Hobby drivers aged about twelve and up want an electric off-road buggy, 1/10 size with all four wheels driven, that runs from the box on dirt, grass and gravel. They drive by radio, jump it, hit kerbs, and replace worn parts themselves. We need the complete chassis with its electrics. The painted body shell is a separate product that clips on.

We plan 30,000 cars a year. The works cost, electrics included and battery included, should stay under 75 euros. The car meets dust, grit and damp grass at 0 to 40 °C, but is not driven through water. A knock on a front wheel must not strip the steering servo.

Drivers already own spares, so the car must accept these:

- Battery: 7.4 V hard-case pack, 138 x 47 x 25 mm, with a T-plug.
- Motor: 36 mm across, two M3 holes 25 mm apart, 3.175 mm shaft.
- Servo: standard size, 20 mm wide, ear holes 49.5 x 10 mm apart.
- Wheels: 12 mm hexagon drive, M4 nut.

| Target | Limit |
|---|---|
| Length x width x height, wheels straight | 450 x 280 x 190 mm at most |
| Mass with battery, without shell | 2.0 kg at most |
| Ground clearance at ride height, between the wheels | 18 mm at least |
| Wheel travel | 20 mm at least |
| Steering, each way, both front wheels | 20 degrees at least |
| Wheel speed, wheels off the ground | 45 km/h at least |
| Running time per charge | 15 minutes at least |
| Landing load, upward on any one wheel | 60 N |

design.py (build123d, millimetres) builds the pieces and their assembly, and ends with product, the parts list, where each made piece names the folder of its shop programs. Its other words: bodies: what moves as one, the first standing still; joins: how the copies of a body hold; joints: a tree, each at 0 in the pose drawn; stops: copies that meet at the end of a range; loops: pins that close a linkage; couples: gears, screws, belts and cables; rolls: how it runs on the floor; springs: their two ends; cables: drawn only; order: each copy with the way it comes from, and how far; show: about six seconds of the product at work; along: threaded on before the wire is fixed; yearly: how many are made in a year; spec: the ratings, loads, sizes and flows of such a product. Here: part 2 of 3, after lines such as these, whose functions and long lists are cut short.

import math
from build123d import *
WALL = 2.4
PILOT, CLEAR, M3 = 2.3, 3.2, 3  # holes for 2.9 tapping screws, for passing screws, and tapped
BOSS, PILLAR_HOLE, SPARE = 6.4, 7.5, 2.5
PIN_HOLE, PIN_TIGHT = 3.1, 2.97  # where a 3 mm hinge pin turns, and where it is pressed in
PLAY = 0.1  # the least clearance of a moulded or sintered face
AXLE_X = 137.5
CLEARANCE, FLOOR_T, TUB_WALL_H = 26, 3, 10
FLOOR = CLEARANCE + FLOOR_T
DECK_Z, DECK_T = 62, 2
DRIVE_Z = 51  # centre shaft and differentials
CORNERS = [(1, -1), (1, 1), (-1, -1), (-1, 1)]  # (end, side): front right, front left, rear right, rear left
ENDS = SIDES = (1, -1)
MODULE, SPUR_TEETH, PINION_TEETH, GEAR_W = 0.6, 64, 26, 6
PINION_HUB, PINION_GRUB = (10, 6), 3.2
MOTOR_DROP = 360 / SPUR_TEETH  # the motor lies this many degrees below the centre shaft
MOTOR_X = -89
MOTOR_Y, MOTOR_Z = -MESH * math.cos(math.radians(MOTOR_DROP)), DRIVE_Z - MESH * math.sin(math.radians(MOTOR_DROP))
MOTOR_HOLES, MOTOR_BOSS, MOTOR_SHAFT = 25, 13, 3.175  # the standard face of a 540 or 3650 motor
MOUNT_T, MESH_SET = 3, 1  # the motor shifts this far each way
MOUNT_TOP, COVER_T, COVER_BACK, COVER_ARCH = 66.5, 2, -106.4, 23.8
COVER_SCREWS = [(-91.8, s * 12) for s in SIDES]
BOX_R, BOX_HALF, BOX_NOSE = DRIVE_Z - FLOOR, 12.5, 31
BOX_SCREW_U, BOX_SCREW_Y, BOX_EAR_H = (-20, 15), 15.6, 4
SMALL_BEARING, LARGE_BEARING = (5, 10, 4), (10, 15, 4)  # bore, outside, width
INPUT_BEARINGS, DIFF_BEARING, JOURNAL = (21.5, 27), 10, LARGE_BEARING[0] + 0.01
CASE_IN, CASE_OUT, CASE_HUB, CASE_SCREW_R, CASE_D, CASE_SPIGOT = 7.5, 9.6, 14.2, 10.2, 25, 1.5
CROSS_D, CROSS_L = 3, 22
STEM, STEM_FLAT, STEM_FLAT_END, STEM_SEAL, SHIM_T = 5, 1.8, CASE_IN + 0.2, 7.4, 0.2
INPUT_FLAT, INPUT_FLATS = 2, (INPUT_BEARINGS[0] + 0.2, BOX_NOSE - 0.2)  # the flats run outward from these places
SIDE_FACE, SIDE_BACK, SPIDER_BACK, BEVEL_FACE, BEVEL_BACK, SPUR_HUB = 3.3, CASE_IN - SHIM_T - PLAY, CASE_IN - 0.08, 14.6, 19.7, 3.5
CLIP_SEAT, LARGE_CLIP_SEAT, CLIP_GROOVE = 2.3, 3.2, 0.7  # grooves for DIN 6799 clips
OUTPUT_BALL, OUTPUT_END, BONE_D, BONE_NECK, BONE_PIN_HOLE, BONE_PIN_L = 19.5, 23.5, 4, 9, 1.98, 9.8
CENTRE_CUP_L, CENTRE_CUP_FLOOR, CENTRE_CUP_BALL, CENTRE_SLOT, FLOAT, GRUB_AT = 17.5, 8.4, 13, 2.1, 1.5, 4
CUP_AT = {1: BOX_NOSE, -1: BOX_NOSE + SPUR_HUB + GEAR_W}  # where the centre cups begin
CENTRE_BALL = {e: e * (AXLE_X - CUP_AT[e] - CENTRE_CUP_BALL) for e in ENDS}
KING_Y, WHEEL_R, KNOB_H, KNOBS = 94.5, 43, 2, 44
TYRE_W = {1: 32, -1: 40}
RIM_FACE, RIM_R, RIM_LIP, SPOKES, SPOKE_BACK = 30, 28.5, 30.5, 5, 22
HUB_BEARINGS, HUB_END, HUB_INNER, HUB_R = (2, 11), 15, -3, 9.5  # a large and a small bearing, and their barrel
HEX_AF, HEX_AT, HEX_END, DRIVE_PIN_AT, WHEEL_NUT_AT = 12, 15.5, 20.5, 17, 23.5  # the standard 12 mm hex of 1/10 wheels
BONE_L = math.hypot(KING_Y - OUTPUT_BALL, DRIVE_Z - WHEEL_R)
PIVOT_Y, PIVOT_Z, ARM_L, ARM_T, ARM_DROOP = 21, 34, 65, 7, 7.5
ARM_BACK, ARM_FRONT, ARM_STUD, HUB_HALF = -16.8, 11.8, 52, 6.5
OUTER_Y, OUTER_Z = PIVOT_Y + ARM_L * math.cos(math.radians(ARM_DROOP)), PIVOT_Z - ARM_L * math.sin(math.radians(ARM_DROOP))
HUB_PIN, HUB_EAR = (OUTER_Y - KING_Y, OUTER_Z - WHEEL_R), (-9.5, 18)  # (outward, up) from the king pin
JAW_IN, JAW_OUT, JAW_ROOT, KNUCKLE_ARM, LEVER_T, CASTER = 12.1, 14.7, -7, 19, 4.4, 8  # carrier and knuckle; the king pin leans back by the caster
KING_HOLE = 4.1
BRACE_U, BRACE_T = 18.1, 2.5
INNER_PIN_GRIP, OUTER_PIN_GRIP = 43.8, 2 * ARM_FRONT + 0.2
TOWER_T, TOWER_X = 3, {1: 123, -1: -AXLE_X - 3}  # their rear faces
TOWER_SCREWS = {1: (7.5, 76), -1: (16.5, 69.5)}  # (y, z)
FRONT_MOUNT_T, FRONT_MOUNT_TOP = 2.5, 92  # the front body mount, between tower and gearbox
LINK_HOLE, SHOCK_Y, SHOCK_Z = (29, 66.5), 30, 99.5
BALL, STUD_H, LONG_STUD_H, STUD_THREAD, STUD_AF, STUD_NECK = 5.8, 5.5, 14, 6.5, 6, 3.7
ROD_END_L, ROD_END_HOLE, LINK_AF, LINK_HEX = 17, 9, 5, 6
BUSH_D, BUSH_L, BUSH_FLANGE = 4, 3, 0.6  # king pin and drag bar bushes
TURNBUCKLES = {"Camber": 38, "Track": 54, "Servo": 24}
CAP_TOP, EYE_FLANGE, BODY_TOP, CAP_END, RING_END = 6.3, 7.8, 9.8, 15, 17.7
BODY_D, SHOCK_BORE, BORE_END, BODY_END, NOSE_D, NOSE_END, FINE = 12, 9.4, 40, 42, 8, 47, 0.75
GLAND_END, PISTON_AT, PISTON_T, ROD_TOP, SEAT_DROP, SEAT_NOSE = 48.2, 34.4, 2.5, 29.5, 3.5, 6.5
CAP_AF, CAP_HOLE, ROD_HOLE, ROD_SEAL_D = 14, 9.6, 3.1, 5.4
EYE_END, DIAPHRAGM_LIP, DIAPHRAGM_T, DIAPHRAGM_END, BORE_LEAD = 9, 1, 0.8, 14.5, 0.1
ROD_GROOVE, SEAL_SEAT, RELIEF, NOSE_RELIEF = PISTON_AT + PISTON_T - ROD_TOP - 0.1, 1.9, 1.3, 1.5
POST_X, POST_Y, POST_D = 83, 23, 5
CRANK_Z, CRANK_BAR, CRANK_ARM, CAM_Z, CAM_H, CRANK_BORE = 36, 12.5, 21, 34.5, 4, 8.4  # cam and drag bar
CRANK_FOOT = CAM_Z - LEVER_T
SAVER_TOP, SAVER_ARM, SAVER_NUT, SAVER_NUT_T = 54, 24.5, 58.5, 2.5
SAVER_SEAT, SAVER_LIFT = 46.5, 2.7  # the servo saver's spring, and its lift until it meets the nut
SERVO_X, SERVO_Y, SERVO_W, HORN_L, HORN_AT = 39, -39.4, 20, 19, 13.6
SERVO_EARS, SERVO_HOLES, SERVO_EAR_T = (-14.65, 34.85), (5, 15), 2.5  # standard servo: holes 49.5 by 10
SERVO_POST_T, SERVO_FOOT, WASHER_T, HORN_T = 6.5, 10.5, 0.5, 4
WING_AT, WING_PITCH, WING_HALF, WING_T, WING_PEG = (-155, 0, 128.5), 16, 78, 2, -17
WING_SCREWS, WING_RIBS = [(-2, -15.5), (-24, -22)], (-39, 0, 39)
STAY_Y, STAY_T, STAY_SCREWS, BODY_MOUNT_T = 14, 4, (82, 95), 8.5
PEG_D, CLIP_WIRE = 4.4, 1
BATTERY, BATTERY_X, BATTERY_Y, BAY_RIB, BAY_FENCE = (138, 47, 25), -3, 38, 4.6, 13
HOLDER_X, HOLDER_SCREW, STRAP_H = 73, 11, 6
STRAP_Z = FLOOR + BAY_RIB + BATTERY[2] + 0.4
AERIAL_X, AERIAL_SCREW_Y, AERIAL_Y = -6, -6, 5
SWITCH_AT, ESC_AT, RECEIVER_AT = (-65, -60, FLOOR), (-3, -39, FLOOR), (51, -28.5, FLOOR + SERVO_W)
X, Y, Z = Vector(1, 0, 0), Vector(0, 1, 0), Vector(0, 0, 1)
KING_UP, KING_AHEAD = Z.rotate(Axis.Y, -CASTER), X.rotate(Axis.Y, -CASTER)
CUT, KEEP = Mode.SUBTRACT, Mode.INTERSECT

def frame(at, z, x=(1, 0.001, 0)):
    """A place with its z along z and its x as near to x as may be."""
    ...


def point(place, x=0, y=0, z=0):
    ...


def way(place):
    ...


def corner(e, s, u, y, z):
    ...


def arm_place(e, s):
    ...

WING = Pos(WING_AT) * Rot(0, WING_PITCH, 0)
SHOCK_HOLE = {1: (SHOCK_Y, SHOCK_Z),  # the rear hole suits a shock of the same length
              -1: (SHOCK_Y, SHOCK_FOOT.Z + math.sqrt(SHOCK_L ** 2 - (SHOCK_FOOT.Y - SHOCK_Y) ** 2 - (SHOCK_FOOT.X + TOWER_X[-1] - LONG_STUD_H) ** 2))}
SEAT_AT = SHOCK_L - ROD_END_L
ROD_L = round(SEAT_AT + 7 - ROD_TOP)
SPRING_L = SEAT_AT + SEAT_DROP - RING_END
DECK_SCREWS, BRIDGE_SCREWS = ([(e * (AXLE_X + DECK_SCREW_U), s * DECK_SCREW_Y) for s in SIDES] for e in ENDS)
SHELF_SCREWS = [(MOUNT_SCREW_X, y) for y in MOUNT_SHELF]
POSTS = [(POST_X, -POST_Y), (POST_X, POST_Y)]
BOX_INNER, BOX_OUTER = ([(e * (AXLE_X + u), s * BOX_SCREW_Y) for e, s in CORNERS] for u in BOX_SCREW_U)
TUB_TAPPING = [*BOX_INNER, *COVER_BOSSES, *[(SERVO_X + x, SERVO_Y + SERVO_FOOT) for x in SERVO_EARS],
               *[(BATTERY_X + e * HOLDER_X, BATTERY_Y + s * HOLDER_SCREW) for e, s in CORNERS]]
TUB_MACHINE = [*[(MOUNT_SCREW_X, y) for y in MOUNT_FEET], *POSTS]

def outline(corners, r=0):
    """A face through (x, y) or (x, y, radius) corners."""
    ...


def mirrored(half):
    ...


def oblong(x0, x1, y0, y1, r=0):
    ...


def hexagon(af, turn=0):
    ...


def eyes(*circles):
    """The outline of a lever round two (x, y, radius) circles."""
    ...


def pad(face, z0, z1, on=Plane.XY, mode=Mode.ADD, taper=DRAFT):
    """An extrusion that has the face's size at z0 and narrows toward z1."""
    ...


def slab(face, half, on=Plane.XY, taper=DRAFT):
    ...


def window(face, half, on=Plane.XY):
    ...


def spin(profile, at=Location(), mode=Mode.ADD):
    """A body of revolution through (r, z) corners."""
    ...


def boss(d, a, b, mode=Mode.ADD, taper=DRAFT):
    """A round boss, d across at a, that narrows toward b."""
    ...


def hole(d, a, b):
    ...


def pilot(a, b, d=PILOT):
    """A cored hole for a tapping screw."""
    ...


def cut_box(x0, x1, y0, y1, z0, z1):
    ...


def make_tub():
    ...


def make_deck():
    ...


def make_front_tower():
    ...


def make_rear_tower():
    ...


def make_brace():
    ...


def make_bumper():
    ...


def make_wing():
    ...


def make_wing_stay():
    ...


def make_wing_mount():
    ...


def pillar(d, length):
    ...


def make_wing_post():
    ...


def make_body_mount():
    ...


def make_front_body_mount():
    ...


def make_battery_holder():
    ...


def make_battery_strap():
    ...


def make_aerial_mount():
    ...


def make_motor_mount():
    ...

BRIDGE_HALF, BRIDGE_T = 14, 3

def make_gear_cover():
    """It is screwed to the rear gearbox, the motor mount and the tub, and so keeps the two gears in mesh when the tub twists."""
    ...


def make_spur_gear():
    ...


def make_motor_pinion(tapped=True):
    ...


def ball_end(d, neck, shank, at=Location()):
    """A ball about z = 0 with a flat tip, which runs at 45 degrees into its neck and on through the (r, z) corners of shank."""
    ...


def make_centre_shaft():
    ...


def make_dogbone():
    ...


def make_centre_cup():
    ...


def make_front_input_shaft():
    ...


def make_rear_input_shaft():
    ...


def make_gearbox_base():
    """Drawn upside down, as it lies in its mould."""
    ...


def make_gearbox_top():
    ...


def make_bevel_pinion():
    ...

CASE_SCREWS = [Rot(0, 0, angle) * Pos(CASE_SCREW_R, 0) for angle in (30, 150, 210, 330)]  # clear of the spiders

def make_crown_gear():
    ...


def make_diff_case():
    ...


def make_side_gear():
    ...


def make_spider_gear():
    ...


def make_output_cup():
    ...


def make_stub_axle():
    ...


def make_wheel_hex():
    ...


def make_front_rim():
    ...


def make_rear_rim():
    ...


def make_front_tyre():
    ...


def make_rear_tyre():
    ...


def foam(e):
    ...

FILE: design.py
def make_front_foam():
    return foam(1)


def make_rear_foam():
    return foam(-1)

# Suspension

ARM_WINDOWS = [[(4, -12.7), (4, 6.8), (21.5, -10.8)], [(6.5, 8.4), (24.5, -9.3), (42, 8.4)], [(28.5, -10), (46.5, -8.3), (46.5, 8)], [(49.5, -8.3), (54.5, -8.3), (54.5, 3), (49.5, 3)]]


def make_arm(bore=PIN_HOLE):
    fork = HUB_HALF + 0.2
    edge, gap = ARM_FRONT - 0.2, fork + 0.2
    with BuildPart() as arm:
        slab(outline([(0, ARM_BACK + 0.6), (ARM_STUD - 6, -edge), (ARM_L, -edge), (ARM_L, -gap), (ARM_L - 7.5, -gap, 1), (ARM_L - 7.5, gap, 1), (ARM_L, gap), (ARM_L, edge), (0, edge)]), ARM_T / 2)
        for corners in ARM_WINDOWS:
            window(outline(corners, 0.8), ARM_T / 2)
        for x, y0, y1 in ((0, ARM_BACK, ARM_FRONT), (ARM_L, -ARM_FRONT, -fork), (ARM_L, fork, ARM_FRONT)):
            boss(ARM_T + 0.4, (x, y0, 0), (x, y1, 0), taper=0)
            hole(bore, (x, y0, 0), (x, y1, 0))
        boss(BOSS, (ARM_STUD, ARM_FRONT, 0), (ARM_STUD, 4.5, 0), taper=0)
        hole(M3, (ARM_STUD, ARM_FRONT, 0), (ARM_STUD, 2, 0))
    return arm.part


def pin_profile(grip):
    return [(0, -grip - 2), (1.2, -grip - 2), (1.5, -grip - 1.7), (1.5, 0), (2.5, 0), (2.5, 0.9), (2.2, 1.2), (0, 1.2)]


def hinge_pin(grip):
    with BuildPart() as pin:
        spin(pin_profile(grip))
        spin([(CLIP_SEAT / 2, -grip), (2, -grip), (2, -grip - CLIP_GROOVE), (CLIP_SEAT / 2, -grip - CLIP_GROOVE)], mode=CUT)
    return pin.part


def make_inner_pin():
    return hinge_pin(INNER_PIN_GRIP)


def make_outer_pin():
    return hinge_pin(OUTER_PIN_GRIP)


def hub_ears():
    for (x, y), d, r in ((HUB_PIN, PIN_TIGHT, 3.7), (HUB_EAR, M3, 3.5)):
        for s in SIDES:
            boss(2 * r, (x, y, 0), (x, y, s * HUB_HALF))
        with Locations((x, y)):
            Hole(d / 2)


CARRIER_WINDOW = (6.5, 3.4)


def hub_carrier(s, drilled=True):
    """Its jaws lean back with the king pin, so each side has its own."""
    lean = -s * math.radians(CASTER)
    across = lambda height, z: (height / math.cos(lean) - z * math.tan(lean), z)
    with BuildPart() as carrier:
        slab(oblong(-10.5, JAW_ROOT, -17, 17), HUB_HALF)
        for k in SIDES:
            corners = [across(k * height, z * (HUB_HALF - 0.2)) for height, z in ((JAW_IN - 0.05, -1), (JAW_OUT + 0.05, -1), (JAW_OUT + 0.05, 1), (JAW_IN - 0.05, 1))]
            pad(outline(corners), JAW_ROOT - 0.5, 4.5, Plane.YZ, taper=0.5)
        hub_ears()
        pad(oblong(-CARRIER_WINDOW[0], CARRIER_WINDOW[0], -CARRIER_WINDOW[1], CARRIER_WINDOW[1], 2.5), -11, JAW_ROOT + 0.5, Plane.YZ, CUT)
        if drilled:
            hole(KING_HOLE, *[Y.rotate(Axis.X, -s * CASTER) * k * (JAW_OUT + 1) for k in SIDES])
    return carrier.part


def make_hub_carrier():
    return hub_carrier(-1)


def make_left_hub_carrier():
    return hub_carrier(1)


def hub_bore():
    (near, far), large, small = HUB_BEARINGS, LARGE_BEARING[1] / 2, SMALL_BEARING[1] / 2
    end = near + LARGE_BEARING[2]
    return [(0, -10), (large + 0.25, -10), (large + 0.1, near - 0.2), (large, near), (large, end), (6.8, end), (6.7, end + 1), (4.2, far - 1), (4.2, far), (small, far), (small, HUB_END), (0, HUB_END)]


def hub_barrel():
    spin([(0, HUB_INNER), (HUB_R - 0.5, HUB_INNER), (HUB_R - 0.1, HUB_INNER + 0.4), (HUB_R, 0), (HUB_R - 0.1, 7), (7.2, 11), (7, HUB_END), (0, HUB_END)], Rot(0, 90, 0))


def make_knuckle():
    with BuildPart() as knuckle:
        hub_barrel()
        boss(7, (0, 0.2 - JAW_IN, 0), (0, JAW_IN - 0.2, 0), taper=0)
        extrude(Plane.XZ * eyes((0, 6, 3.5), (0, KNUCKLE_ARM, 3.4)), LEVER_T / 2, both=True)
        boss(BOSS, (0, -STUD_THREAD / 2, KNUCKLE_ARM), (0, STUD_THREAD / 2, KNUCKLE_ARM), taper=0)
        spin(hub_bore(), Rot(0, 90, 0), CUT)
        hole(PILOT, (0, -JAW_IN, 0), (0, JAW_IN, 0))
        hole(M3, (0, -STUD_THREAD, KNUCKLE_ARM), (0, STUD_THREAD, KNUCKLE_ARM))
    return knuckle.part


def make_rear_upright():
    with BuildPart() as upright:
        hub_barrel()
        for (x, y), s in ((HUB_PIN, -1), (HUB_EAR, 1)):
            slab(outline([(x - 1.5, y - s * 1.2), (x + 1.5, y + s * 1.2), (4, s * 6.5), (-1.5, s * 6.5)]), HUB_HALF - 0.5)
        hub_ears()
        spin(hub_bore(), Rot(0, 90, 0), CUT)
    return upright.part


def make_bush():
    with BuildPart() as bush:
        spin([(1.5, -BUSH_L), (BUSH_D / 2, -BUSH_L), (BUSH_D / 2, 0), (3, 0), (3, BUSH_FLANGE), (1.5, BUSH_FLANGE)])
    return bush.part


def ball_head(height, length):
    """A ball at that height over a hexagon; its shank ends that far under its centre."""
    ball_end(BALL, M3, [(1.5, length - 0.3), (1.2, length), (0, length)], Pos(0, 0, height) * Rot(180, 0, 0))
    pad(hexagon(STUD_AF), 0, height - STUD_NECK, taper=0)


def make_ball_stud():
    with BuildPart() as stud:
        ball_head(STUD_H, STUD_H + STUD_THREAD)
    return stud.part


def make_shock_stud():
    with BuildPart() as stud:
        ball_head(LONG_STUD_H, LONG_STUD_H)
        hole(M3, (0, 0, 0), (0, 0, PILLAR_HOLE))
    return stud.part


def ball_eye():
    """A ring about x that snaps over a ball."""
    spin([(0, -2), (4.3, -2, 0.6), (4.3, 2, 0.6), (0, 2)], Rot(0, 90, 0))
    Sphere(BALL / 2 + 0.05, rotation=(0, 90, 0), mode=CUT)
    hole(BALL - 0.41, (-3, 0, 0), (3, 0, 0))


def make_rod_end():
    with BuildPart() as end:
        spin([(0, 3.4), (1.9, 3.4), (3, 8), (3, ROD_END_L), (0, ROD_END_L)])
        ball_eye()
        hole(M3, (0, 0, ROD_END_L), (0, 0, ROD_END_L - ROD_END_HOLE))
    return end.part


def make_left_rod_end():  # the same moulding, tapped left-handed
    return make_rod_end()


def turnbuckle(length):
    """Its +z end is left-handed, so that a turn of the hexagon changes the link's length by 1 mm."""
    with BuildPart() as link:
        spin([(0, 0), (1.5, 0), (1.5, length / 2 - 0.3), (1.2, length / 2), (0, length / 2)])
        mirror(about=Plane.XY)
        pad(hexagon(LINK_AF), -LINK_HEX / 2, LINK_HEX / 2, taper=0)
    return link.part


def make_camber_turnbuckle():
    return turnbuckle(TURNBUCKLES["Camber"])


def make_track_turnbuckle():
    return turnbuckle(TURNBUCKLES["Track"])


def make_servo_turnbuckle():
    return turnbuckle(TURNBUCKLES["Servo"])


# Shock

def make_shock_eye():
    """Its neck is pressed into the cap, which draws its flange down on the diaphragm's lip."""
    with BuildPart() as eye:
        spin([(0, 3.4), (1.9, 3.4), (4.7, CAP_TOP - 0.8), (CAP_HOLE / 2 + 0.04, CAP_TOP), (CAP_HOLE / 2 + 0.04, EYE_FLANGE), (5.55, EYE_FLANGE), (5.55, EYE_END), (3.1, EYE_END), (2.8, 7), (0, 6.5)])
        ball_eye()
    return eye.part


def make_shock_diaphragm():
    """Its lip is squeezed by a fifth on the body's rim."""
    top, r = (EYE_END + BODY_TOP - DIAPHRAGM_LIP) / 2, SHOCK_BORE / 2 - 0.2
    with BuildPart() as cup:
        spin([(r - DIAPHRAGM_T, top), (5.8, top), (5.8, top + DIAPHRAGM_LIP), (r, top + DIAPHRAGM_LIP), (r - 0.2, DIAPHRAGM_END, 2), (0, DIAPHRAGM_END),
              (0, DIAPHRAGM_END - DIAPHRAGM_T), (r - 0.25 - DIAPHRAGM_T, DIAPHRAGM_END - DIAPHRAGM_T, 1.2)])
    return cup.part


def make_shock_cap():
    with BuildPart() as cap:
        spin([(CAP_HOLE / 2, CAP_TOP), (7, CAP_TOP), (7.75, CAP_TOP + 0.75), (7.75, CAP_END), (BODY_D / 2, CAP_END), (BODY_D / 2, EYE_FLANGE), (CAP_HOLE / 2, EYE_FLANGE)])
        pad(hexagon(CAP_AF), 0, CAP_END, mode=KEEP, taper=0)
    return cap.part


def make_preload_ring():
    with BuildPart() as ring:
        spin([(BODY_D / 2, 0), (7.7, 0), (8, 0.3), (8, 2.2), (7.7, 2.5), (BODY_D / 2, 2.5)])
    return ring.part


def make_shock_body():
    with BuildPart() as body:
        spin([(SHOCK_BORE / 2, BODY_TOP + BORE_LEAD), (SHOCK_BORE / 2 + BORE_LEAD, BODY_TOP), (BODY_D / 2, BODY_TOP), (BODY_D / 2, BODY_END - 0.5), (BODY_D / 2 - 0.5, BODY_END), (NOSE_D / 2 - 0.5, BODY_END),
              (NOSE_D / 2 - 0.5, BODY_END + NOSE_RELIEF), (NOSE_D / 2, BODY_END + NOSE_RELIEF), (NOSE_D / 2, NOSE_END),
              (ROD_SEAL_D / 2, NOSE_END), (ROD_SEAL_D / 2, NOSE_END - SEAL_SEAT), (ROD_HOLE / 2, NOSE_END - SEAL_SEAT), (ROD_HOLE / 2, BORE_END), (SHOCK_BORE / 2, BORE_END)])
    return body.part


def make_shock_gland():
    with BuildPart() as gland:
        spin([(NOSE_D / 2, BODY_END + 1), (5.5, BODY_END + 1), (5.5, GLAND_END - 0.5), (5, GLAND_END), (1.6, GLAND_END), (1.6, NOSE_END), (NOSE_D / 2, NOSE_END)])
    return gland.part

def make_shock_rod():
    with BuildPart() as rod:
        spin([(0, 0), (1.2, 0), (1.5, 0.3), (1.5, ROD_L - 0.3), (1.2, ROD_L), (0, ROD_L)])
        spin([(CLIP_SEAT / 2, ROD_GROOVE), (2, ROD_GROOVE), (2, ROD_GROOVE + CLIP_GROOVE), (CLIP_SEAT / 2, ROD_GROOVE + CLIP_GROOVE)], mode=CUT)
    return rod.part


def make_piston():
    with BuildPart() as piston:
        boss(SHOCK_BORE - 0.15, (0, 0, 0), (0, 0, PISTON_T), taper=0)
        Hole(1.55)
        with PolarLocations(SHOCK_BORE / 2 - 0.2, 2, 90):  # the oil's way past
            Hole(0.8)
    return piston.part


def make_spring_seat():
    with BuildPart() as seat:
        spin([(1.6, -SEAT_NOSE), (3.2, -SEAT_NOSE), (3.6, -1.5), (4.6, -1.3), (4.8, SEAT_DROP - 1.3), (6.1, SEAT_DROP - 1.2), (6.2, SEAT_DROP), (7.7, SEAT_DROP), (7.75, SEAT_DROP + 1.5), (3.2, SEAT_DROP + 1.5), (3.1, 0), (1.6, 0)])
    return seat.part


def coil(outer, wire, length):
    with BuildPart() as spring:
        spin([(outer / 2 - wire, 0), (outer / 2, 0), (outer / 2, length), (outer / 2 - wire, length)])
    return spring.part


SHOCK_SPRING, SAVER_SPRING = (15, 1.2, SPRING_L), (11.4, 1.4, SAVER_NUT - SAVER_SEAT)  # outside, wire, fitted length


def make_shock_spring():
    return coil(*SHOCK_SPRING)


def make_front_shock_spring():  # shorter when free, as the front carries less
    return coil(*SHOCK_SPRING)


def make_saver_spring():
    return coil(*SAVER_SPRING)


# Steering

def saver_cam():
    return Plane.XZ * outline(mirrored([(CAM_H + 1, CAM_Z - 0.5), (0.5, CAM_Z + CAM_H)]))

def make_bellcrank():
    mid = CAM_Z - LEVER_T / 2
    with BuildPart() as crank:
        boss(13, (0, 0, mid), (0, 0, CAM_Z + CAM_H))
        with BuildPart(mode=CUT):
            pad(oblong(-7, 7, -7, 7), CAM_Z, CAM_Z + 5, taper=0)
            extrude(saver_cam(), 8, both=True, mode=CUT)
        boss(13, (0, 0, mid), (0, 0, CRANK_FOOT))
        slab(eyes((0, 0, 5), (CRANK_ARM, 0, 3.5)), LEVER_T / 2, Plane.XY.offset(mid))
        for x in (CRANK_BAR, CRANK_ARM):
            boss(BOSS, (x, 0, mid), (x, 0, CRANK_Z))
        for x, d in ((0, CRANK_BORE), (CRANK_BAR, PILOT), (CRANK_ARM, M3)):
            hole(d, (x, 0, FLOOR), (x, 0, 50))
    return crank.part


def make_saver_arm():
    mid = SAVER_TOP - LEVER_T / 2
    with BuildPart() as saver:
        for z in (CAM_Z + 0.3, SAVER_NUT - SAVER_LIFT):
            boss(15, (0, 0, mid), (0, 0, z))
        slab(eyes((0, 0, 5.5), (0, -SAVER_ARM, 3.5)), LEVER_T / 2, Plane.XY.offset(mid))
        boss(BOSS, (0, -SAVER_ARM, mid), (0, -SAVER_ARM, SAVER_TOP - STUD_THREAD))
        extrude(saver_cam(), 8, both=True, mode=CUT)
        cut_box(-0.5, 0.5, -8, 8, CAM_Z, CAM_Z + CAM_H + 0.3)
        boss(12, (0, 0, SAVER_NUT - SAVER_LIFT), (0, 0, SAVER_SEAT), CUT)
        boss(NOSE_D + 0.4, (0, 0, CAM_Z), (0, 0, SAVER_SEAT), CUT, 0.6)
        hole(M3, (0, -SAVER_ARM, CAM_Z), (0, -SAVER_ARM, SAVER_TOP))
    return saver.part


def make_saver_tube():
    """The bellcrank is pressed on its knurl, down to the flange."""
    low, high, r, knurl = FLOOR + 0.15, DECK_Z - 0.15, NOSE_D / 2, CRANK_BORE / 2 + 0.04
    with BuildPart() as tube:
        spin([(POST_D / 2, low), (5.5, low), (5.5, CRANK_FOOT), (knurl, CRANK_FOOT), (knurl, CAM_Z - 0.5), (r, CAM_Z), (r, high - 0.4), (r - 0.4, high), (POST_D / 2, high)])
    return tube.part


def make_saver_nut():
    """Knurled; it sets the spring's force, 8 N a turn, which also keeps it from turning."""
    with BuildPart() as ring:
        spin([(NOSE_D / 2, 0), (6.7, 0), (7, 0.3), (7, SAVER_NUT_T - 0.3), (6.7, SAVER_NUT_T), (NOSE_D / 2, SAVER_NUT_T)])
    return ring.part


def make_steering_post():
    return pillar(POST_D - 0.06, DECK_Z - FLOOR)


def make_drag_bar():
    with BuildPart() as bar:
        pad(eyes((0, -POST_Y, 3.6), (0, POST_Y, 3.6)), 0, BUSH_L - 0.3)
        with Locations((0, -POST_Y), (0, POST_Y)):
            Hole(BUSH_D / 2 + 0.08)
    return bar.part


def make_servo_post():
    with BuildPart() as post:
        pad(oblong(-3.2, 3.2, 0, SERVO_POST_T, 0.6), 0, SERVO_W - 1, taper=0.5)
        pad(oblong(-2.5, 2.5, SERVO_POST_T - 0.5, SERVO_FOOT), 0, 2.5)
        boss(BOSS, (0, SERVO_FOOT, 0), (0, SERVO_FOOT, 9.5))
        pilot((0, SERVO_FOOT, 0), (0, SERVO_FOOT, 8))
        for z in SERVO_HOLES:
            hole(PILOT, (0, -1, z), (0, SERVO_POST_T + 0.5, z))
    return post.part


# Bought units

def make_motor():
    with BuildPart() as motor:
        spin([(2, 1.5), (MOTOR_BOSS / 2, 1.5), (MOTOR_BOSS / 2, 0), (18, 0, 1), (18, -45, 0.6), (0, -45), (0, -6), (2, -6)])
        for s in SIDES:
            hole(M3, (s * MOTOR_HOLES / 2, 0, 0), (s * MOTOR_HOLES / 2, 0, -6))
    return motor.part


def make_motor_end_bell():
    with BuildPart() as bell:
        spin([(0, -45), (16.8, -45), (16.8, -50, 1.5), (6, -50), (5, -52), (0, -52)])
        for y in (-5, 0, 5):  # the three phase terminals
            boss(3.6, (12, y, -49), (12, y, -54), taper=0)
    return bell.part


def make_motor_shaft():
    with BuildPart() as shaft:
        boss(MOTOR_SHAFT - 0.01, (0, 0, -5.9), (0, 0, 15), taper=0)
        cut_box(1.2, 2, -2, 2, 2, 15)
    return shaft.part


def make_servo():
    with BuildPart() as case:
        pad(oblong(-30.3, 10.1, -SERVO_W / 2, SERVO_W / 2, 1), -26.7, 10, taper=0)
        pad(oblong(-37.35, 17.15, -SERVO_W / 2, SERVO_W / 2, 1.6), 0, SERVO_EAR_T, taper=0)
        for x in SERVO_EARS:
            for z in SERVO_HOLES:
                hole(4.4, (-x, z - SERVO_W / 2, 0), (-x, z - SERVO_W / 2, SERVO_EAR_T))
        boss(13, (0, 0, 10), (0, 0, 11.6), taper=0)
        boss(10, (-8, 0, 10), (-8, 0, 11.6), taper=0)
        hole(6, (0, 0, 11.6), (0, 0, 6))
    return case.part


def make_servo_horn():
    with BuildPart() as horn:
        boss(5.9, (0, 0, 6.1), (0, 0, HORN_AT), taper=0)
        boss(9, (0, 0, 12), (0, 0, HORN_AT), taper=0)
        pad(eyes((0, 0, 5), (0, -HORN_L, 4)), HORN_AT, HORN_AT + HORN_T, taper=0)
        hole(6.5, (0, 0, HORN_AT + HORN_T), (0, 0, HORN_AT + 2.5))
        boss(5.4, (0, 0, HORN_AT + 2.5), (0, 0, HORN_AT + 4.2), taper=15)  # its screw
        pad(hexagon(2), HORN_AT + 3, HORN_AT + 5, mode=CUT, taper=0)
        for y, d in ((HORN_L, M3), (HORN_L - 5, 2.3)):
            hole(d, (0, -y, HORN_AT), (0, -y, HORN_AT + HORN_T))
    return horn.part


def make_speed_controller():
    with BuildPart() as esc:
        pad(oblong(-20, 20, -17, 17, 2), 0, 8, taper=0)
        pad(oblong(-19, 19, -13, 16, 2), 8, 21, taper=0)
        for k in range(8):  # cooling fins under the fan
            pad(oblong(-13.3 + 3.6 * k, -12 + 3.6 * k, -12, 14), 21, 25, taper=0)
        pad(oblong(-13.5, 13.5, -12.5, 14.5, 3), 25, 32, taper=0)
        spin([(5, 28), (12, 28), (12, 32), (5, 32)], Pos(0, 1), CUT)
        with Locations((0, 1, 31.4)):
            for angle in (45, 135):
                Box(25, 1.6, 1.2, rotation=(0, 0, angle))
        pad(oblong(-3, 6, -16.5, -12, 1), 8, 19, taper=0)
        for x in (-16, 13):  # battery terminals
            boss(5, (x, -14.5, 8), (x, -14.5, 11), taper=0)
    return esc.part


def make_receiver():
    with BuildPart() as receiver:
        pad(oblong(-15, 15, -11, 11, 1.5), 0, 11, taper=0)
        pad(oblong(5, 14.5, -10, 8, 0.8), 11, 14, taper=0)
        for y in (-6, -2):  # plugs of channels 1 and 2
            pad(oblong(6, 13.5, y - 1.4, y + 1.4), 14, 21, taper=0)
    return receiver.part


def make_switch():
    with BuildPart() as switch:
        pad(oblong(-8, 8, -4.5, 4.5, 0.8), 0, 8, taper=0)
        pad(oblong(-12.5, 12.5, -5, 5, 1), 8, 9.2, taper=0)
        pad(oblong(-8.5, 8.5, -4.5, 4.5, 1.2), 9.2, 14, taper=0)
        cut_box(-6.1, 6.1, -2.1, 2.1, 11, 14)
    return switch.part


def make_switch_slider():
    with BuildPart() as slider:
        pad(oblong(-6, 1, -2, 2, 0.8), 11.05, 18, taper=0)
    return slider.part


def make_battery():
    with BuildPart() as pack:
        Box(*BATTERY, align=(Align.CENTER, Align.CENTER, Align.MIN))
        fillet(pack.edges(), 2)
    return pack.part


def make_battery_plug():  # the standard T-plug, plus on its cross blade
    with BuildPart() as plug:
        pad(oblong(-6.7, 6.7, -4, 4, 1), -7, 7, taper=0)
        cut_box(-5, -1, -0.9, 0.9, 0, 7)
        cut_box(2.6, 4.4, -2.1, 2.1, 0, 7)
    return plug.part


def make_controller_plug():
    with BuildPart() as plug:
        pad(oblong(-6.7, 6.7, -4, 4, 1), -4, 4, taper=0)
        pad(oblong(-4.9, -1.1, -0.7, 0.7), 4, 11, taper=0)
        pad(oblong(2.8, 4.2, -1.9, 1.9), 4, 11, taper=0)
    return plug.part


def make_cable_tie():
    with BuildPart() as tie:
        spin([(2.8, -1.25), (3.8, -1.25), (3.8, 1.25), (2.8, 1.25)])
        pad(oblong(3, 6, -2, 2, 0.5), -2, 2, taper=0)
    return tie.part


def make_body_clip():
    grip, loop, bend = (PEG_D + CLIP_WIRE) / 2 + 0.05, 3.4, 1.8
    y = 3.2
    x = math.sqrt((grip + bend) ** 2 - y ** 2)
    back = -x - math.sqrt((bend + loop) ** 2 - (y - loop) ** 2)
    f, g = loop / (loop + bend), grip / (grip + bend)
    with BuildPart() as clip:
        with BuildLine() as wire:
            Line((9, 0), (back, 0))
            arc = TangentArc((back, 0), (back + f * (-x - back), loop + f * (y - loop)), tangent=(-1, 0))
            for end in ((-g * x, g * y), (g * x, g * y), (x + 0.77 * bend, y - 0.64 * bend)):
                arc = TangentArc(arc @ 1, end, tangent=arc % 1)
            Line(arc @ 1, arc @ 1 + arc % 1 * 3)
        with BuildSketch(Plane.YZ.offset(9)):
            Circle(CLIP_WIRE / 2)
        sweep(path=wire.line)
    return clip.part


# Standard parts

def ring(inside, outside, width):
    with BuildPart() as part:
        spin([(inside / 2, 0), (outside / 2, 0), (outside / 2, width), (inside / 2, width)])
    return part.part


def bearing_rings(bore, outside, width):
    """The shields, which lie under the faces, and the row of balls go with the outer ring."""
    track = Pos(0, 0, width / 2)
    with BuildPart() as inner:
        add(ring(bore, bore + 1.7, width))
        with Locations(track):
            Torus((bore + outside) / 4, 0.83, mode=CUT)
    with BuildPart() as outer:
        add(ring(outside - 1.4, outside, width))
        add(Pos(0, 0, 0.2) * ring(bore + 1.76, outside, width - 0.4))
        with Locations(track):
            Torus((bore + outside) / 4, 0.8)
    return inner.part, outer.part


def screw(head, d, length, point=0.4):
    """A screw with a "pan", "button" or "cap" head, or a countersunk one of that diameter."""
    r = d / 2
    heads = {"pan": [(2.75, 0), (2.75, 1.3), (1.8, 2.4), (0, 2.4)], "button": [(2.85, 0), (2.85, 0.3), (2.4, 0.9), (1.2, 1.65), (0, 1.65)], "cap": [(2.75, 0), (2.75, 2.7), (2.5, 3), (0, 3)]}
    top = heads.get(head) or [(head / 2, 0), (0, 0)]
    with BuildPart() as part:
        spin([(0, -length), (max(r - point, 0.3), -length), (r, point - length), (r, 0 if head in heads else r - head / 2), *top])
        z = top[-1][1]
        if d == M3:
            pad(hexagon(2.5 if head == "cap" else 2), z - 1.1, z, mode=CUT, taper=0)
        else:
            with Locations((0, 0, z)):
                for angle in (0, 90):
                    Box(d, d / 4, d * 0.7, rotation=(0, 0, angle), mode=CUT)
    return part.part


def grub_screw(length):
    with BuildPart() as grub:
        spin([(0, -length), (1.1, -length), (1.5, 0.4 - length), (1.5, 0), (0, 0)])
        pad(hexagon(1.5), -1.2, 0, mode=CUT, taper=0)
    return grub.part


def nut(d, af, height, collar=0):
    with BuildPart() as part:
        pad(hexagon(af), 0, height, taper=0)
        if collar:
            boss(af - 0.4, (0, 0, height), (0, 0, height + collar), taper=15)
        Hole(d / 2)
    return part.part


def e_clip(groove, outside):
    with BuildPart() as clip:
        add(ring(groove, outside, 0.6))
        pad(outline([(0, -0.42 * groove), (outside, -0.8 * groove), (outside, 0.8 * groove), (0, 0.42 * groove)]), 0, 0.6, mode=CUT, taper=0)
    return clip.part


def dowel(d, length):
    with BuildPart() as pin:
        spin([(0, 0), (0.4 * d, 0), (d / 2, 0.1 * d), (d / 2, length - 0.1 * d), (0.4 * d, length), (0, length)])
    return pin.part


def o_ring(bore, cord):
    with BuildPart() as seal:
        Torus((bore + cord) / 2, cord / 2)
    return seal.part


# Where the pieces stand

def king(e, s):
    return corner(e, s, 0, KING_Y, WHEEL_R)


def down(spots, z):
    """Screws that are driven from above; up() gives those from below."""
    return [Pos(x, y, z) for x, y in spots]


def up(spots, z):
    return [Pos(x, y, z) * Rot(180, 0, 0) for x, y in spots]


GEARBOX = [Pos(e * AXLE_X, 0, DRIVE_Z) * Rot(0, 0, 90 - 90 * e) for e in ENDS]
INPUT = [box * frame((0, 0, 0), -X, -Y) for box in GEARBOX]
CENTRE_CUP = [place * Pos(0, 0, CUP_AT[e]) for e, place in zip(ENDS, INPUT)]
CUP_GRUB = [cup * frame((0, INPUT_FLAT + 3, GRUB_AT), Y, Z) for cup in CENTRE_CUP]
CENTRE_SHAFT = frame((CENTRE_BALL[-1], 0, DRIVE_Z), X, Y)
DIFF = [box * frame((0, 0, 0), Y, -X) for box in GEARBOX]
SPIDER = [box * frame((0, 0, 0), z, x) for box in GEARBOX for z, x in ((Z, Y), (-Z, X))]
OUTPUT = [frame((e * AXLE_X, 0, DRIVE_Z), s * Y, -Z) for e, s in CORNERS]
WHEEL = [frame(king(e, s), s * Y, -e * Z) for e, s in CORNERS]
TYRE = [place * Pos(0, 0, RIM_FACE + 0.5 - TYRE_W[e] / 2) for (e, s), place in zip(CORNERS, WHEEL)]
BONE = [frame(at := point(cup, z=OUTPUT_BALL), wheel.position - at, Z) for cup, wheel in zip(OUTPUT, WHEEL)]
ARM = [arm_place(e, s) for e, s in CORNERS]
HUB = [frame(king(e, s), s * X, s * Y) for e, s in CORNERS]
INNER_PIN = [frame(corner(e, s, BRACE_U + BRACE_T, PIVOT_Y, PIVOT_Z), e * X, -s * Y) for e, s in CORNERS]
OUTER_PIN = [frame(corner(e, s, -ARM_FRONT, OUTER_Y, OUTER_Z), -e * X, Z) for e, s in CORNERS]
MOTOR = frame((MOTOR_X, MOTOR_Y, MOTOR_Z), -X, Z)
ROTOR = MOTOR * Rot(0, 0, 90 - MOTOR_DROP - 13.5 * 360 / PINION_TEETH)
SERVO = frame((SERVO_X, SERVO_Y, FLOOR + SERVO_W / 2), -Y, -X)
BUSH = [*[frame(king(e, s) + k * KING_UP * (JAW_IN - 0.2 + BUSH_L), k * KING_UP) for e, s in CORNERS[:2] for k in SIDES], *down([(x + CRANK_BAR, y) for x, y in POSTS], CRANK_Z + BUSH_L)]

# Ball studs: both ends of four camber links, two track rods and the servo link, then the shocks' feet
STUD = [*[place for e, s in CORNERS for place in (frame((TOWER_X[e] + TOWER_T * (e < 0), s * LINK_HOLE[0], LINK_HOLE[1]), -e * X),
                                                  frame(corner(e, s, -HUB_HALF, KING_Y + HUB_EAR[0], WHEEL_R + HUB_EAR[1]), -e * X))],
        *[place for e, s in CORNERS[:2] for place in (Pos(POST_X + CRANK_ARM, s * POST_Y, CRANK_Z), frame(king(e, s) - KING_AHEAD * KNUCKLE_ARM - KING_UP * STUD_THREAD / 2, -KING_UP))],
        frame(point(SERVO, 0, -HORN_L, HORN_AT), Y), Pos(POST_X, -POST_Y - SAVER_ARM, SAVER_TOP),
        *[frame(point(arm, ARM_STUD, ARM_FRONT), e * X) for (e, s), arm in zip(CORNERS, ARM)]]
BALLS = [point(stud, z=STUD_H) for stud in STUD]
SHOCK_STUD = [frame((TOWER_X[e] + TOWER_T * (e > 0), s * SHOCK_HOLE[e][0], SHOCK_HOLE[e][1]), e * X) for e, s in CORNERS]
SHOCK = [frame(top := point(stud, z=LONG_STUD_H), foot - top, way(stud)) for stud, foot in zip(SHOCK_STUD, BALLS[14:])]
FAR_BALL = [*[BALLS[k ^ 1] for k in range(14)], *[shock.position for shock in SHOCK]]
ROD_END = [frame(ball, far - ball, way(stud)) for stud, ball, far in zip(STUD, BALLS, FAR_BALL)]
LINK = [frame((a + b) / 2, b - a) for a, b in zip(BALLS[0:14:2], BALLS[1:14:2])]
WING_BOLT = [[frame(point(WING, x, s * (STAY_Y + 1.5 * STAY_T), z), s * Y) for s in SIDES] for x, z in WING_SCREWS]
HOLDERS = [(BATTERY_X + e * HOLDER_X, BATTERY_Y) for e in ENDS]
CLIP = [*[WING * frame((WING_PEG, s * (STAY_Y + STAY_T), WING_T + 0.55), Z, -s * Y) for s in SIDES], *[frame((x, y, STRAP_Z + STRAP_H + 0.55), Z, -Y) for x, y in HOLDERS]]
BATTERY_PLUG, CONTROLLER_PLUG = frame((-82, -15, 88), (0.1, -1, -0.1), X), frame((-92, -12, 106), (-0.7, 0.3, 0.65), Z)
STUD_NUT = [*[stud * Rot(180, 0, 0) * Pos(0, 0, TOWER_T) for stud in STUD[0:8:2]], STUD[12] * Rot(180, 0, 0) * Pos(0, 0, HORN_T)]
SERVO_WASHER = [SERVO * Pos(-x, SERVO_W / 2 - z, SERVO_EAR_T) for x in SERVO_EARS for z in SERVO_HOLES]
CABLE_TIE = frame((10, -40, 66), (1, 0.15, -0.3), Z)

if __name__ == "__main__":
    small_inner, small_outer = bearing_rings(*SMALL_BEARING)
    large_inner, large_outer = bearing_rings(*LARGE_BEARING)
    small_bearings = [*[place * Pos(0, 0, HUB_BEARINGS[1]) for place in WHEEL], *[place * Pos(0, 0, z) for place in INPUT for z in INPUT_BEARINGS]]
    large_bearings = [*[place * Pos(0, 0, DIFF_BEARING) for place in OUTPUT], *[place * Pos(0, 0, HUB_BEARINGS[0]) for place in WHEEL]]
    bone_pins = [*[bone * Pos(0, 0, z) for bone in BONE for z in (0, BONE_L)], *[CENTRE_SHAFT * Pos(0, 0, z) for z in (0, CENTRE_BALL[1] - CENTRE_BALL[-1])]]

    small_clips = [*[place * Pos(0, 0, -INNER_PIN_GRIP - 0.65) for place in INNER_PIN], *[place * Pos(0, 0, -OUTER_PIN_GRIP - 0.65) for place in OUTER_PIN],
                   *[place * Pos(0, 0, PISTON_AT + PISTON_T) for place in SHOCK]]
    large_clips = [*[place * Pos(0, 0, BEVEL_FACE - 0.65) for place in INPUT], *[place * Pos(0, 0, SIDE_FACE - 0.65) for place in OUTPUT]]
    short_screws = [*[place * Pos(0, 0, BUSH_FLANGE) for place in BUSH], *[place * Pos(0, 0, WASHER_T) for place in SERVO_WASHER],
                    *down(DECK_SCREWS, DECK_Z + DECK_T), *down(BRIDGE_SCREWS, DECK_Z + BRIDGE_T)]
    gearbox_screws = [*down([*BOX_INNER, *BOX_OUTER], DRIVE_Z + BOX_EAR_H), *[frame((TOWER_X[1] + TOWER_T, y, z), X) for y, z in mirrored([TOWER_SCREWS[1]])]]
    button_screws = [*[MOTOR * Pos(s * MOTOR_HOLES / 2, 0, MOUNT_T) for s in SIDES], *[frame((-AXLE_X + 4.17, y, z), X) for y, z in mirrored([TOWER_SCREWS[-1]])],
                     *[stud * Rot(180, 0, 0) * Pos(0, 0, TOWER_T) for stud in SHOCK_STUD], *down(COVER_SCREWS, MOUNT_TOP + COVER_T)]

    lock_nuts = [*[place * Pos(0, 0, PISTON_AT) for place in SHOCK], Pos(AERIAL_X, AERIAL_SCREW_Y, DECK_Z), *[place * Pos(0, 0, -2 * STAY_T) for place in WING_BOLT[1]]]

    def at(places, piece, z=0):
        return [place * Pos(0, 0, z) * piece for place in places]

    assembly = Compound(children=[
        Pos(0, 0, CLEARANCE) * make_tub(),  # Tub-1
        Pos(0, 0, DECK_Z) * make_deck(),  # Deck-1
        frame((TOWER_X[1], 0, 0), X, Y) * make_front_tower(),  # Front tower-1
        frame((TOWER_X[-1], 0, 0), X, Y) * make_rear_tower(),  # Rear tower-1
        *at([box * frame((BRACE_U, 0, PIVOT_Z - DRIVE_Z), X, Y) for box in GEARBOX], make_brace()),  # Brace
        *at(GEARBOX, make_bumper(), -DRIVE_Z),  # Bumper
        WING * make_wing(),  # Wing-1
        *at([frame((TOWER_X[-1], s * STAY_Y, 0), -Y, X) for s in SIDES], make_wing_stay()),  # Wing stay
        *at([WING * frame((0, s * (STAY_Y + STAY_T), 0), -Y, X) for s in SIDES], make_wing_mount()),  # Wing mount
        WING_BOLT[0][0] * Pos(0, 0, -2 * STAY_Y - STAY_T) * make_wing_post(),  # Wing post-1
        frame((-AXLE_X + BODY_MOUNT_T - 2.5, 0, 0), X, Y) * make_body_mount(),  # Body mount-1
        frame((TOWER_X[1] - FRONT_MOUNT_T / 2, 0, 0), X, Y) * make_front_body_mount(),  # Front body mount-1
        *at(down(HOLDERS, FLOOR), make_battery_holder()),  # Battery holder
        Pos(BATTERY_X, BATTERY_Y, STRAP_Z + STRAP_H - WING_T) * make_battery_strap(),  # Battery strap-1
        Pos(AERIAL_X, 0, DECK_Z + DECK_T) * make_aerial_mount(),  # Aerial mount-1
        frame((MOTOR_X, 0, 0), X, Y) * make_motor_mount(),  # Motor mount-1
        make_gear_cover(),  # Gear cover-1
        ROTOR * Pos(0, 0, 2) * make_motor_pinion(),  # Motor pinion-1
        INPUT[1] * Pos(0, 0, BOX_NOSE) * make_spur_gear(),  # Spur gear-1
        CENTRE_SHAFT * make_centre_shaft(),  # Centre shaft-1
        *at(CENTRE_CUP, make_centre_cup()),  # Centre cup
        INPUT[0] * make_front_input_shaft(),  # Front input shaft-1
        INPUT[1] * make_rear_input_shaft(),  # Rear input shaft-1
        *at([box * Rot(180, 0, 0) for box in GEARBOX], make_gearbox_base()),  # Gearbox base
        *at(GEARBOX, make_gearbox_top()),  # Gearbox top
        *at(INPUT, make_bevel_pinion()),  # Bevel pinion
        *at(DIFF, make_crown_gear()),  # Crown gear
        *at(DIFF, make_diff_case()),  # Diff case
        *at(SPIDER, make_spider_gear()),  # Spider gear
        *at(OUTPUT, make_side_gear()),  # Side gear
        *at(OUTPUT, make_output_cup()),  # Output cup
        *at(BONE, make_dogbone()),  # Dogbone
        *at(WHEEL, make_stub_axle()),  # Stub axle
        *at(WHEEL, make_wheel_hex()),  # Wheel hex
        *at(WHEEL[:2], make_front_rim()),  # Front rim
        *at(WHEEL[2:], make_rear_rim()),  # Rear rim
        *at(TYRE[:2], make_front_tyre()),  # Front tyre
        *at(TYRE[2:], make_rear_tyre()),  # Rear tyre
        *at(TYRE[:2], make_front_foam()),  # Front foam
        *at(TYRE[2:], make_rear_foam()),  # Rear foam
        *at(ARM, make_arm()),  # Arm
        *at(INNER_PIN, make_inner_pin()),  # Inner pin
        *at(OUTER_PIN, make_outer_pin()),  # Outer pin
        HUB[0] * make_hub_carrier(),  # Hub carrier-1
        HUB[1] * make_left_hub_carrier(),  # Left hub carrier-1
        *at([frame(king(e, s), -KING_AHEAD, s * Y) for e, s in CORNERS[:2]], make_knuckle()),  # Knuckle
        *at(HUB[2:], make_rear_upright()),  # Rear upright
        *at(BUSH, make_bush()),  # Bush
        *at(STUD, make_ball_stud()),  # Ball stud
        *at(SHOCK_STUD, make_shock_stud()),  # Shock stud
        *at([*ROD_END[0:14:2], *ROD_END[14:]], make_rod_end()),  # Rod end
        *at(ROD_END[1:14:2], make_left_rod_end()),  # Left rod end
        *at(LINK[:4], make_camber_turnbuckle()),  # Camber turnbuckle
        *at(LINK[4:6], make_track_turnbuckle()),  # Track turnbuckle
        LINK[6] * make_servo_turnbuckle(),  # Servo turnbuckle-1
        *at(SHOCK, make_shock_eye()),  # Shock eye
        *at(SHOCK, make_shock_diaphragm()),  # Shock diaphragm
        *at(SHOCK, make_shock_cap()),  # Shock cap
        *at(SHOCK, make_preload_ring(), RING_END - 2.5),  # Preload ring
        *at(SHOCK, make_shock_body()),  # Shock body
        *at(SHOCK, make_shock_gland()),  # Shock gland
        *at(SHOCK, make_shock_rod(), ROD_TOP),  # Shock rod
        *at(SHOCK, make_piston(), PISTON_AT),  # Piston
        *at(SHOCK, make_spring_seat(), SEAT_AT),  # Spring seat
        *at(SHOCK[:2], make_front_shock_spring(), RING_END),  # Front shock spring
        *at(SHOCK[2:], make_shock_spring(), RING_END),  # Shock spring
        *at(down(POSTS, FLOOR), make_steering_post()),  # Steering post
        *at(down(POSTS, 0), make_saver_tube()),  # Saver tube
        *at(down(POSTS, 0), make_bellcrank()),  # Bellcrank
        Pos(POSTS[0]) * make_saver_arm(),  # Saver arm-1
        Pos(*POSTS[0], SAVER_SEAT) * make_saver_spring(),  # Saver spring-1
        Pos(*POSTS[0], SAVER_NUT) * make_saver_nut(),  # Saver nut-1
        Pos(POST_X + CRANK_BAR, 0, CRANK_Z + 0.15) * make_drag_bar(),  # Drag bar-1
        *at(down([(SERVO_X + x, SERVO_Y) for x in SERVO_EARS], FLOOR), make_servo_post()),  # Servo post
        MOTOR * make_motor(),  # Motor-1
        MOTOR * make_motor_end_bell(),  # Motor end bell-1
        ROTOR * make_motor_shaft(),  # Motor shaft-1
        SERVO * make_servo(),  # Servo-1
        SERVO * make_servo_horn(),  # Servo horn-1
        Pos(ESC_AT) * make_speed_controller(),  # Speed controller-1
        Pos(RECEIVER_AT) * make_receiver(),  # Receiver-1
        Pos(SWITCH_AT) * make_switch(),  # Switch-1
        Pos(SWITCH_AT) * make_switch_slider(),  # Switch slider-1
        Pos(BATTERY_X, BATTERY_Y, FLOOR + BAY_RIB) * make_battery(),  # Battery-1
        BATTERY_PLUG * make_battery_plug(),  # Battery plug-1
        CONTROLLER_PLUG * make_controller_plug(),  # Controller plug-1
        CABLE_TIE * make_cable_tie(),  # Cable tie-1
        *at(CLIP, make_body_clip()),  # Body clip
        *at(small_bearings, small_inner),  # Small bearing inner
        *at(small_bearings, small_outer),  # Small bearing outer
        *at(large_bearings, large_inner),  # Large bearing inner
        *at(large_bearings, large_outer),  # Large bearing outer
        *at([place * Rot(0, 90, 0) for place in bone_pins], dowel(2, BONE_PIN_L), -BONE_PIN_L / 2),  # Shaft pin
        *at([place * Pos(0, 0, DRIVE_PIN_AT) * Rot(90, 0, 0) for place in WHEEL], dowel(2, 10), -5),  # Drive pin
        *at(GEARBOX, dowel(CROSS_D, CROSS_L), -CROSS_L / 2),  # Cross pin
        *at(small_clips, e_clip(CLIP_SEAT, 6)),  # Small E-clip
        *at(large_clips, e_clip(LARGE_CLIP_SEAT, 7)),  # Large E-clip
        *at(OUTPUT, ring(STEM, 10, SHIM_T), SIDE_BACK + PLAY / 2),  # Diff shim
        *at(OUTPUT, o_ring(STEM, 1.5), CASE_HUB - 0.95),  # Diff seal
        *at(SHOCK, o_ring(3, 1.5), NOSE_END - 0.95),  # Rod seal
        *at(WHEEL, nut(4, 7, 3.2, 1.8), WHEEL_NUT_AT),  # Wheel nut
        *at([place * Rot(180, 0, 0) for place in lock_nuts], nut(M3, 5.5, 2.4, 1.6)),  # Lock nut
        *at(STUD_NUT, nut(M3, 5.5, 2.4)),  # Nut
        *at(SERVO_WASHER, ring(CLEAR, 7, WASHER_T)),  # Washer
        *at(CUP_GRUB, grub_screw(3)),  # Cup grub screw
        ROTOR * frame((5.2, 0, 2 + PINION_GRUB), X, Z) * grub_screw(4),  # Pinion grub screw-1
        *at(short_screws, screw("pan", 2.9, 9.5, 2.3)),  # Short screw
        *at(gearbox_screws, screw("pan", 2.9, 13, 2.3)),  # Gearbox screw
        *at([frame((-AXLE_X + BODY_MOUNT_T, s * STAY_Y, z), X) for s in SIDES for z in STAY_SCREWS], screw("pan", 2.9, 19, 2.3)),  # Stay screw
        *at(up(TUB_TAPPING, CLEARANCE + 0.1), screw(5.5, 2.9, 9.5, 1)),  # Tub screw
        *at(up(BOX_OUTER, CLEARANCE - WALL + 0.1), screw(5.5, 2.9, 13, 1)),  # Bumper screw
        *at([diff * place for diff in DIFF for place in CASE_SCREWS], screw(3.8, 2.2, 8, 0.8), CASE_OUT - 0.1),  # Diff screw
        *at(up(TUB_MACHINE, CLEARANCE + 0.04), screw(6.72, M3, 8)),  # Floor screw
        *at(down([*SHELF_SCREWS, POSTS[1]], DECK_Z + DECK_T), screw("button", M3, 6)),  # Deck screw
        Pos(*POSTS[0], DECK_Z + DECK_T) * screw("cap", M3, 6),  # Post screw-1
        *at(button_screws, screw("button", M3, 8)),  # Button screw
        Pos(AERIAL_X, AERIAL_SCREW_Y, DECK_Z + DECK_T + 2.5) * screw("button", M3, 10),  # Aerial screw-1
        *at([*WING_BOLT[0], *WING_BOLT[1]], screw("button", M3, 14)),  # Wing screw
    ])

NYLON, BLACK, BLUE, STEEL = "PA6-GF30", "black plastic", "#0b9fd8 anodised aluminium", "free-cutting steel 11SMnPb30"

MADE = [  # material, finish, pieces
    (NYLON, BLACK, "Tub, Wing stay, Wing mount, Body mount, Front body mount, Battery holder, Battery strap, Aerial mount, Gear cover, Gearbox base, Gearbox top, Diff case, Wheel hex, "
                   "Front rim, Rear rim, Arm, Hub carrier, Left hub carrier, Knuckle, Rear upright, Spring seat, Bellcrank, Saver arm, Drag bar, Servo post"),
    ("PA6", BLACK, "Rod end, Left rod end, Shock eye"),
    ("PP", BLACK, "Wing, Bumper"),
    ("acetal (POM)", "white plastic", "Piston"),
    ("rubber NR", "black rubber", "Front tyre, Rear tyre"),
    ("rubber NBR", "black rubber", "Shock diaphragm"),
    ("foam", "grey foam", "Front foam, Rear foam"),
    ("aluminium 6061-T6", BLUE, "Deck, Front tower, Rear tower, Brace, Wing post, Shock cap, Preload ring, Shock body, Shock gland"),
    ("aluminium 6061-T6", "aluminium", "Saver tube, Saver nut"),
    ("aluminium 6061-T6", "black anodised aluminium", "Centre shaft"),
    ("aluminium A380", "#0b9fd8 paint", "Motor mount"),
    ("sintered steel", "blackened steel", "Motor pinion, Spur gear"),
    ("alloy steel 42CrMo4", "blackened steel", "Bevel pinion, Crown gear, Spider gear, Side gear"),
    (STEEL, "blackened steel", "Centre cup, Front input shaft, Rear input shaft, Output cup, Stub axle"),
    ("steel C45", "blackened steel", "Dogbone"),
    ("cold-heading steel C10C", "nickel", "Steering post, Ball stud, Shock stud, Camber turnbuckle, Track turnbuckle, Servo turnbuckle"),
    ("bolt steel 23MnB4", "blackened steel", "Inner pin, Outer pin"),
    ("stainless steel 304", "stainless steel", "Shock rod"),
    ("brass C360", "nickel", "Bush"),
    ("spring steel", "blackened steel", "Shock spring, Front shock spring, Saver spring")]
pieces = {name: {"folder": name.lower().replace(" ", "_"), "material": material, "finish": finish} for material, finish, names in MADE for name in names.split(", ")}


def thread(male, d, pitch, a, b, left=False):
    """A thread between two points, or two places on the z axis."""
    a, b = [list(p) if isinstance(p, tuple) else [0, 0, p] for p in (a, b)]
    return {"male": male, "d": d, "pitch": pitch, "from": a, "to": b, **({"left": True} if left else {})}


def bought(name, finish="blackened steel", material="steel", **more):
    return {"bought": name, "finish": finish, "material": material, **more}

MOTOR_NAME, SERVO_NAME = "brushless motor 3650, 3300 rpm/V, 7.4 V 420 W", "steering servo, standard size, 6 V 1 N m, with single horn"
SMALL_NAME, LARGE_NAME, SWITCH_NAME = "ball bearing MR105 5x10x4", "ball bearing 6700 10x15x4", "slide switch of the speed controller, 6 V"
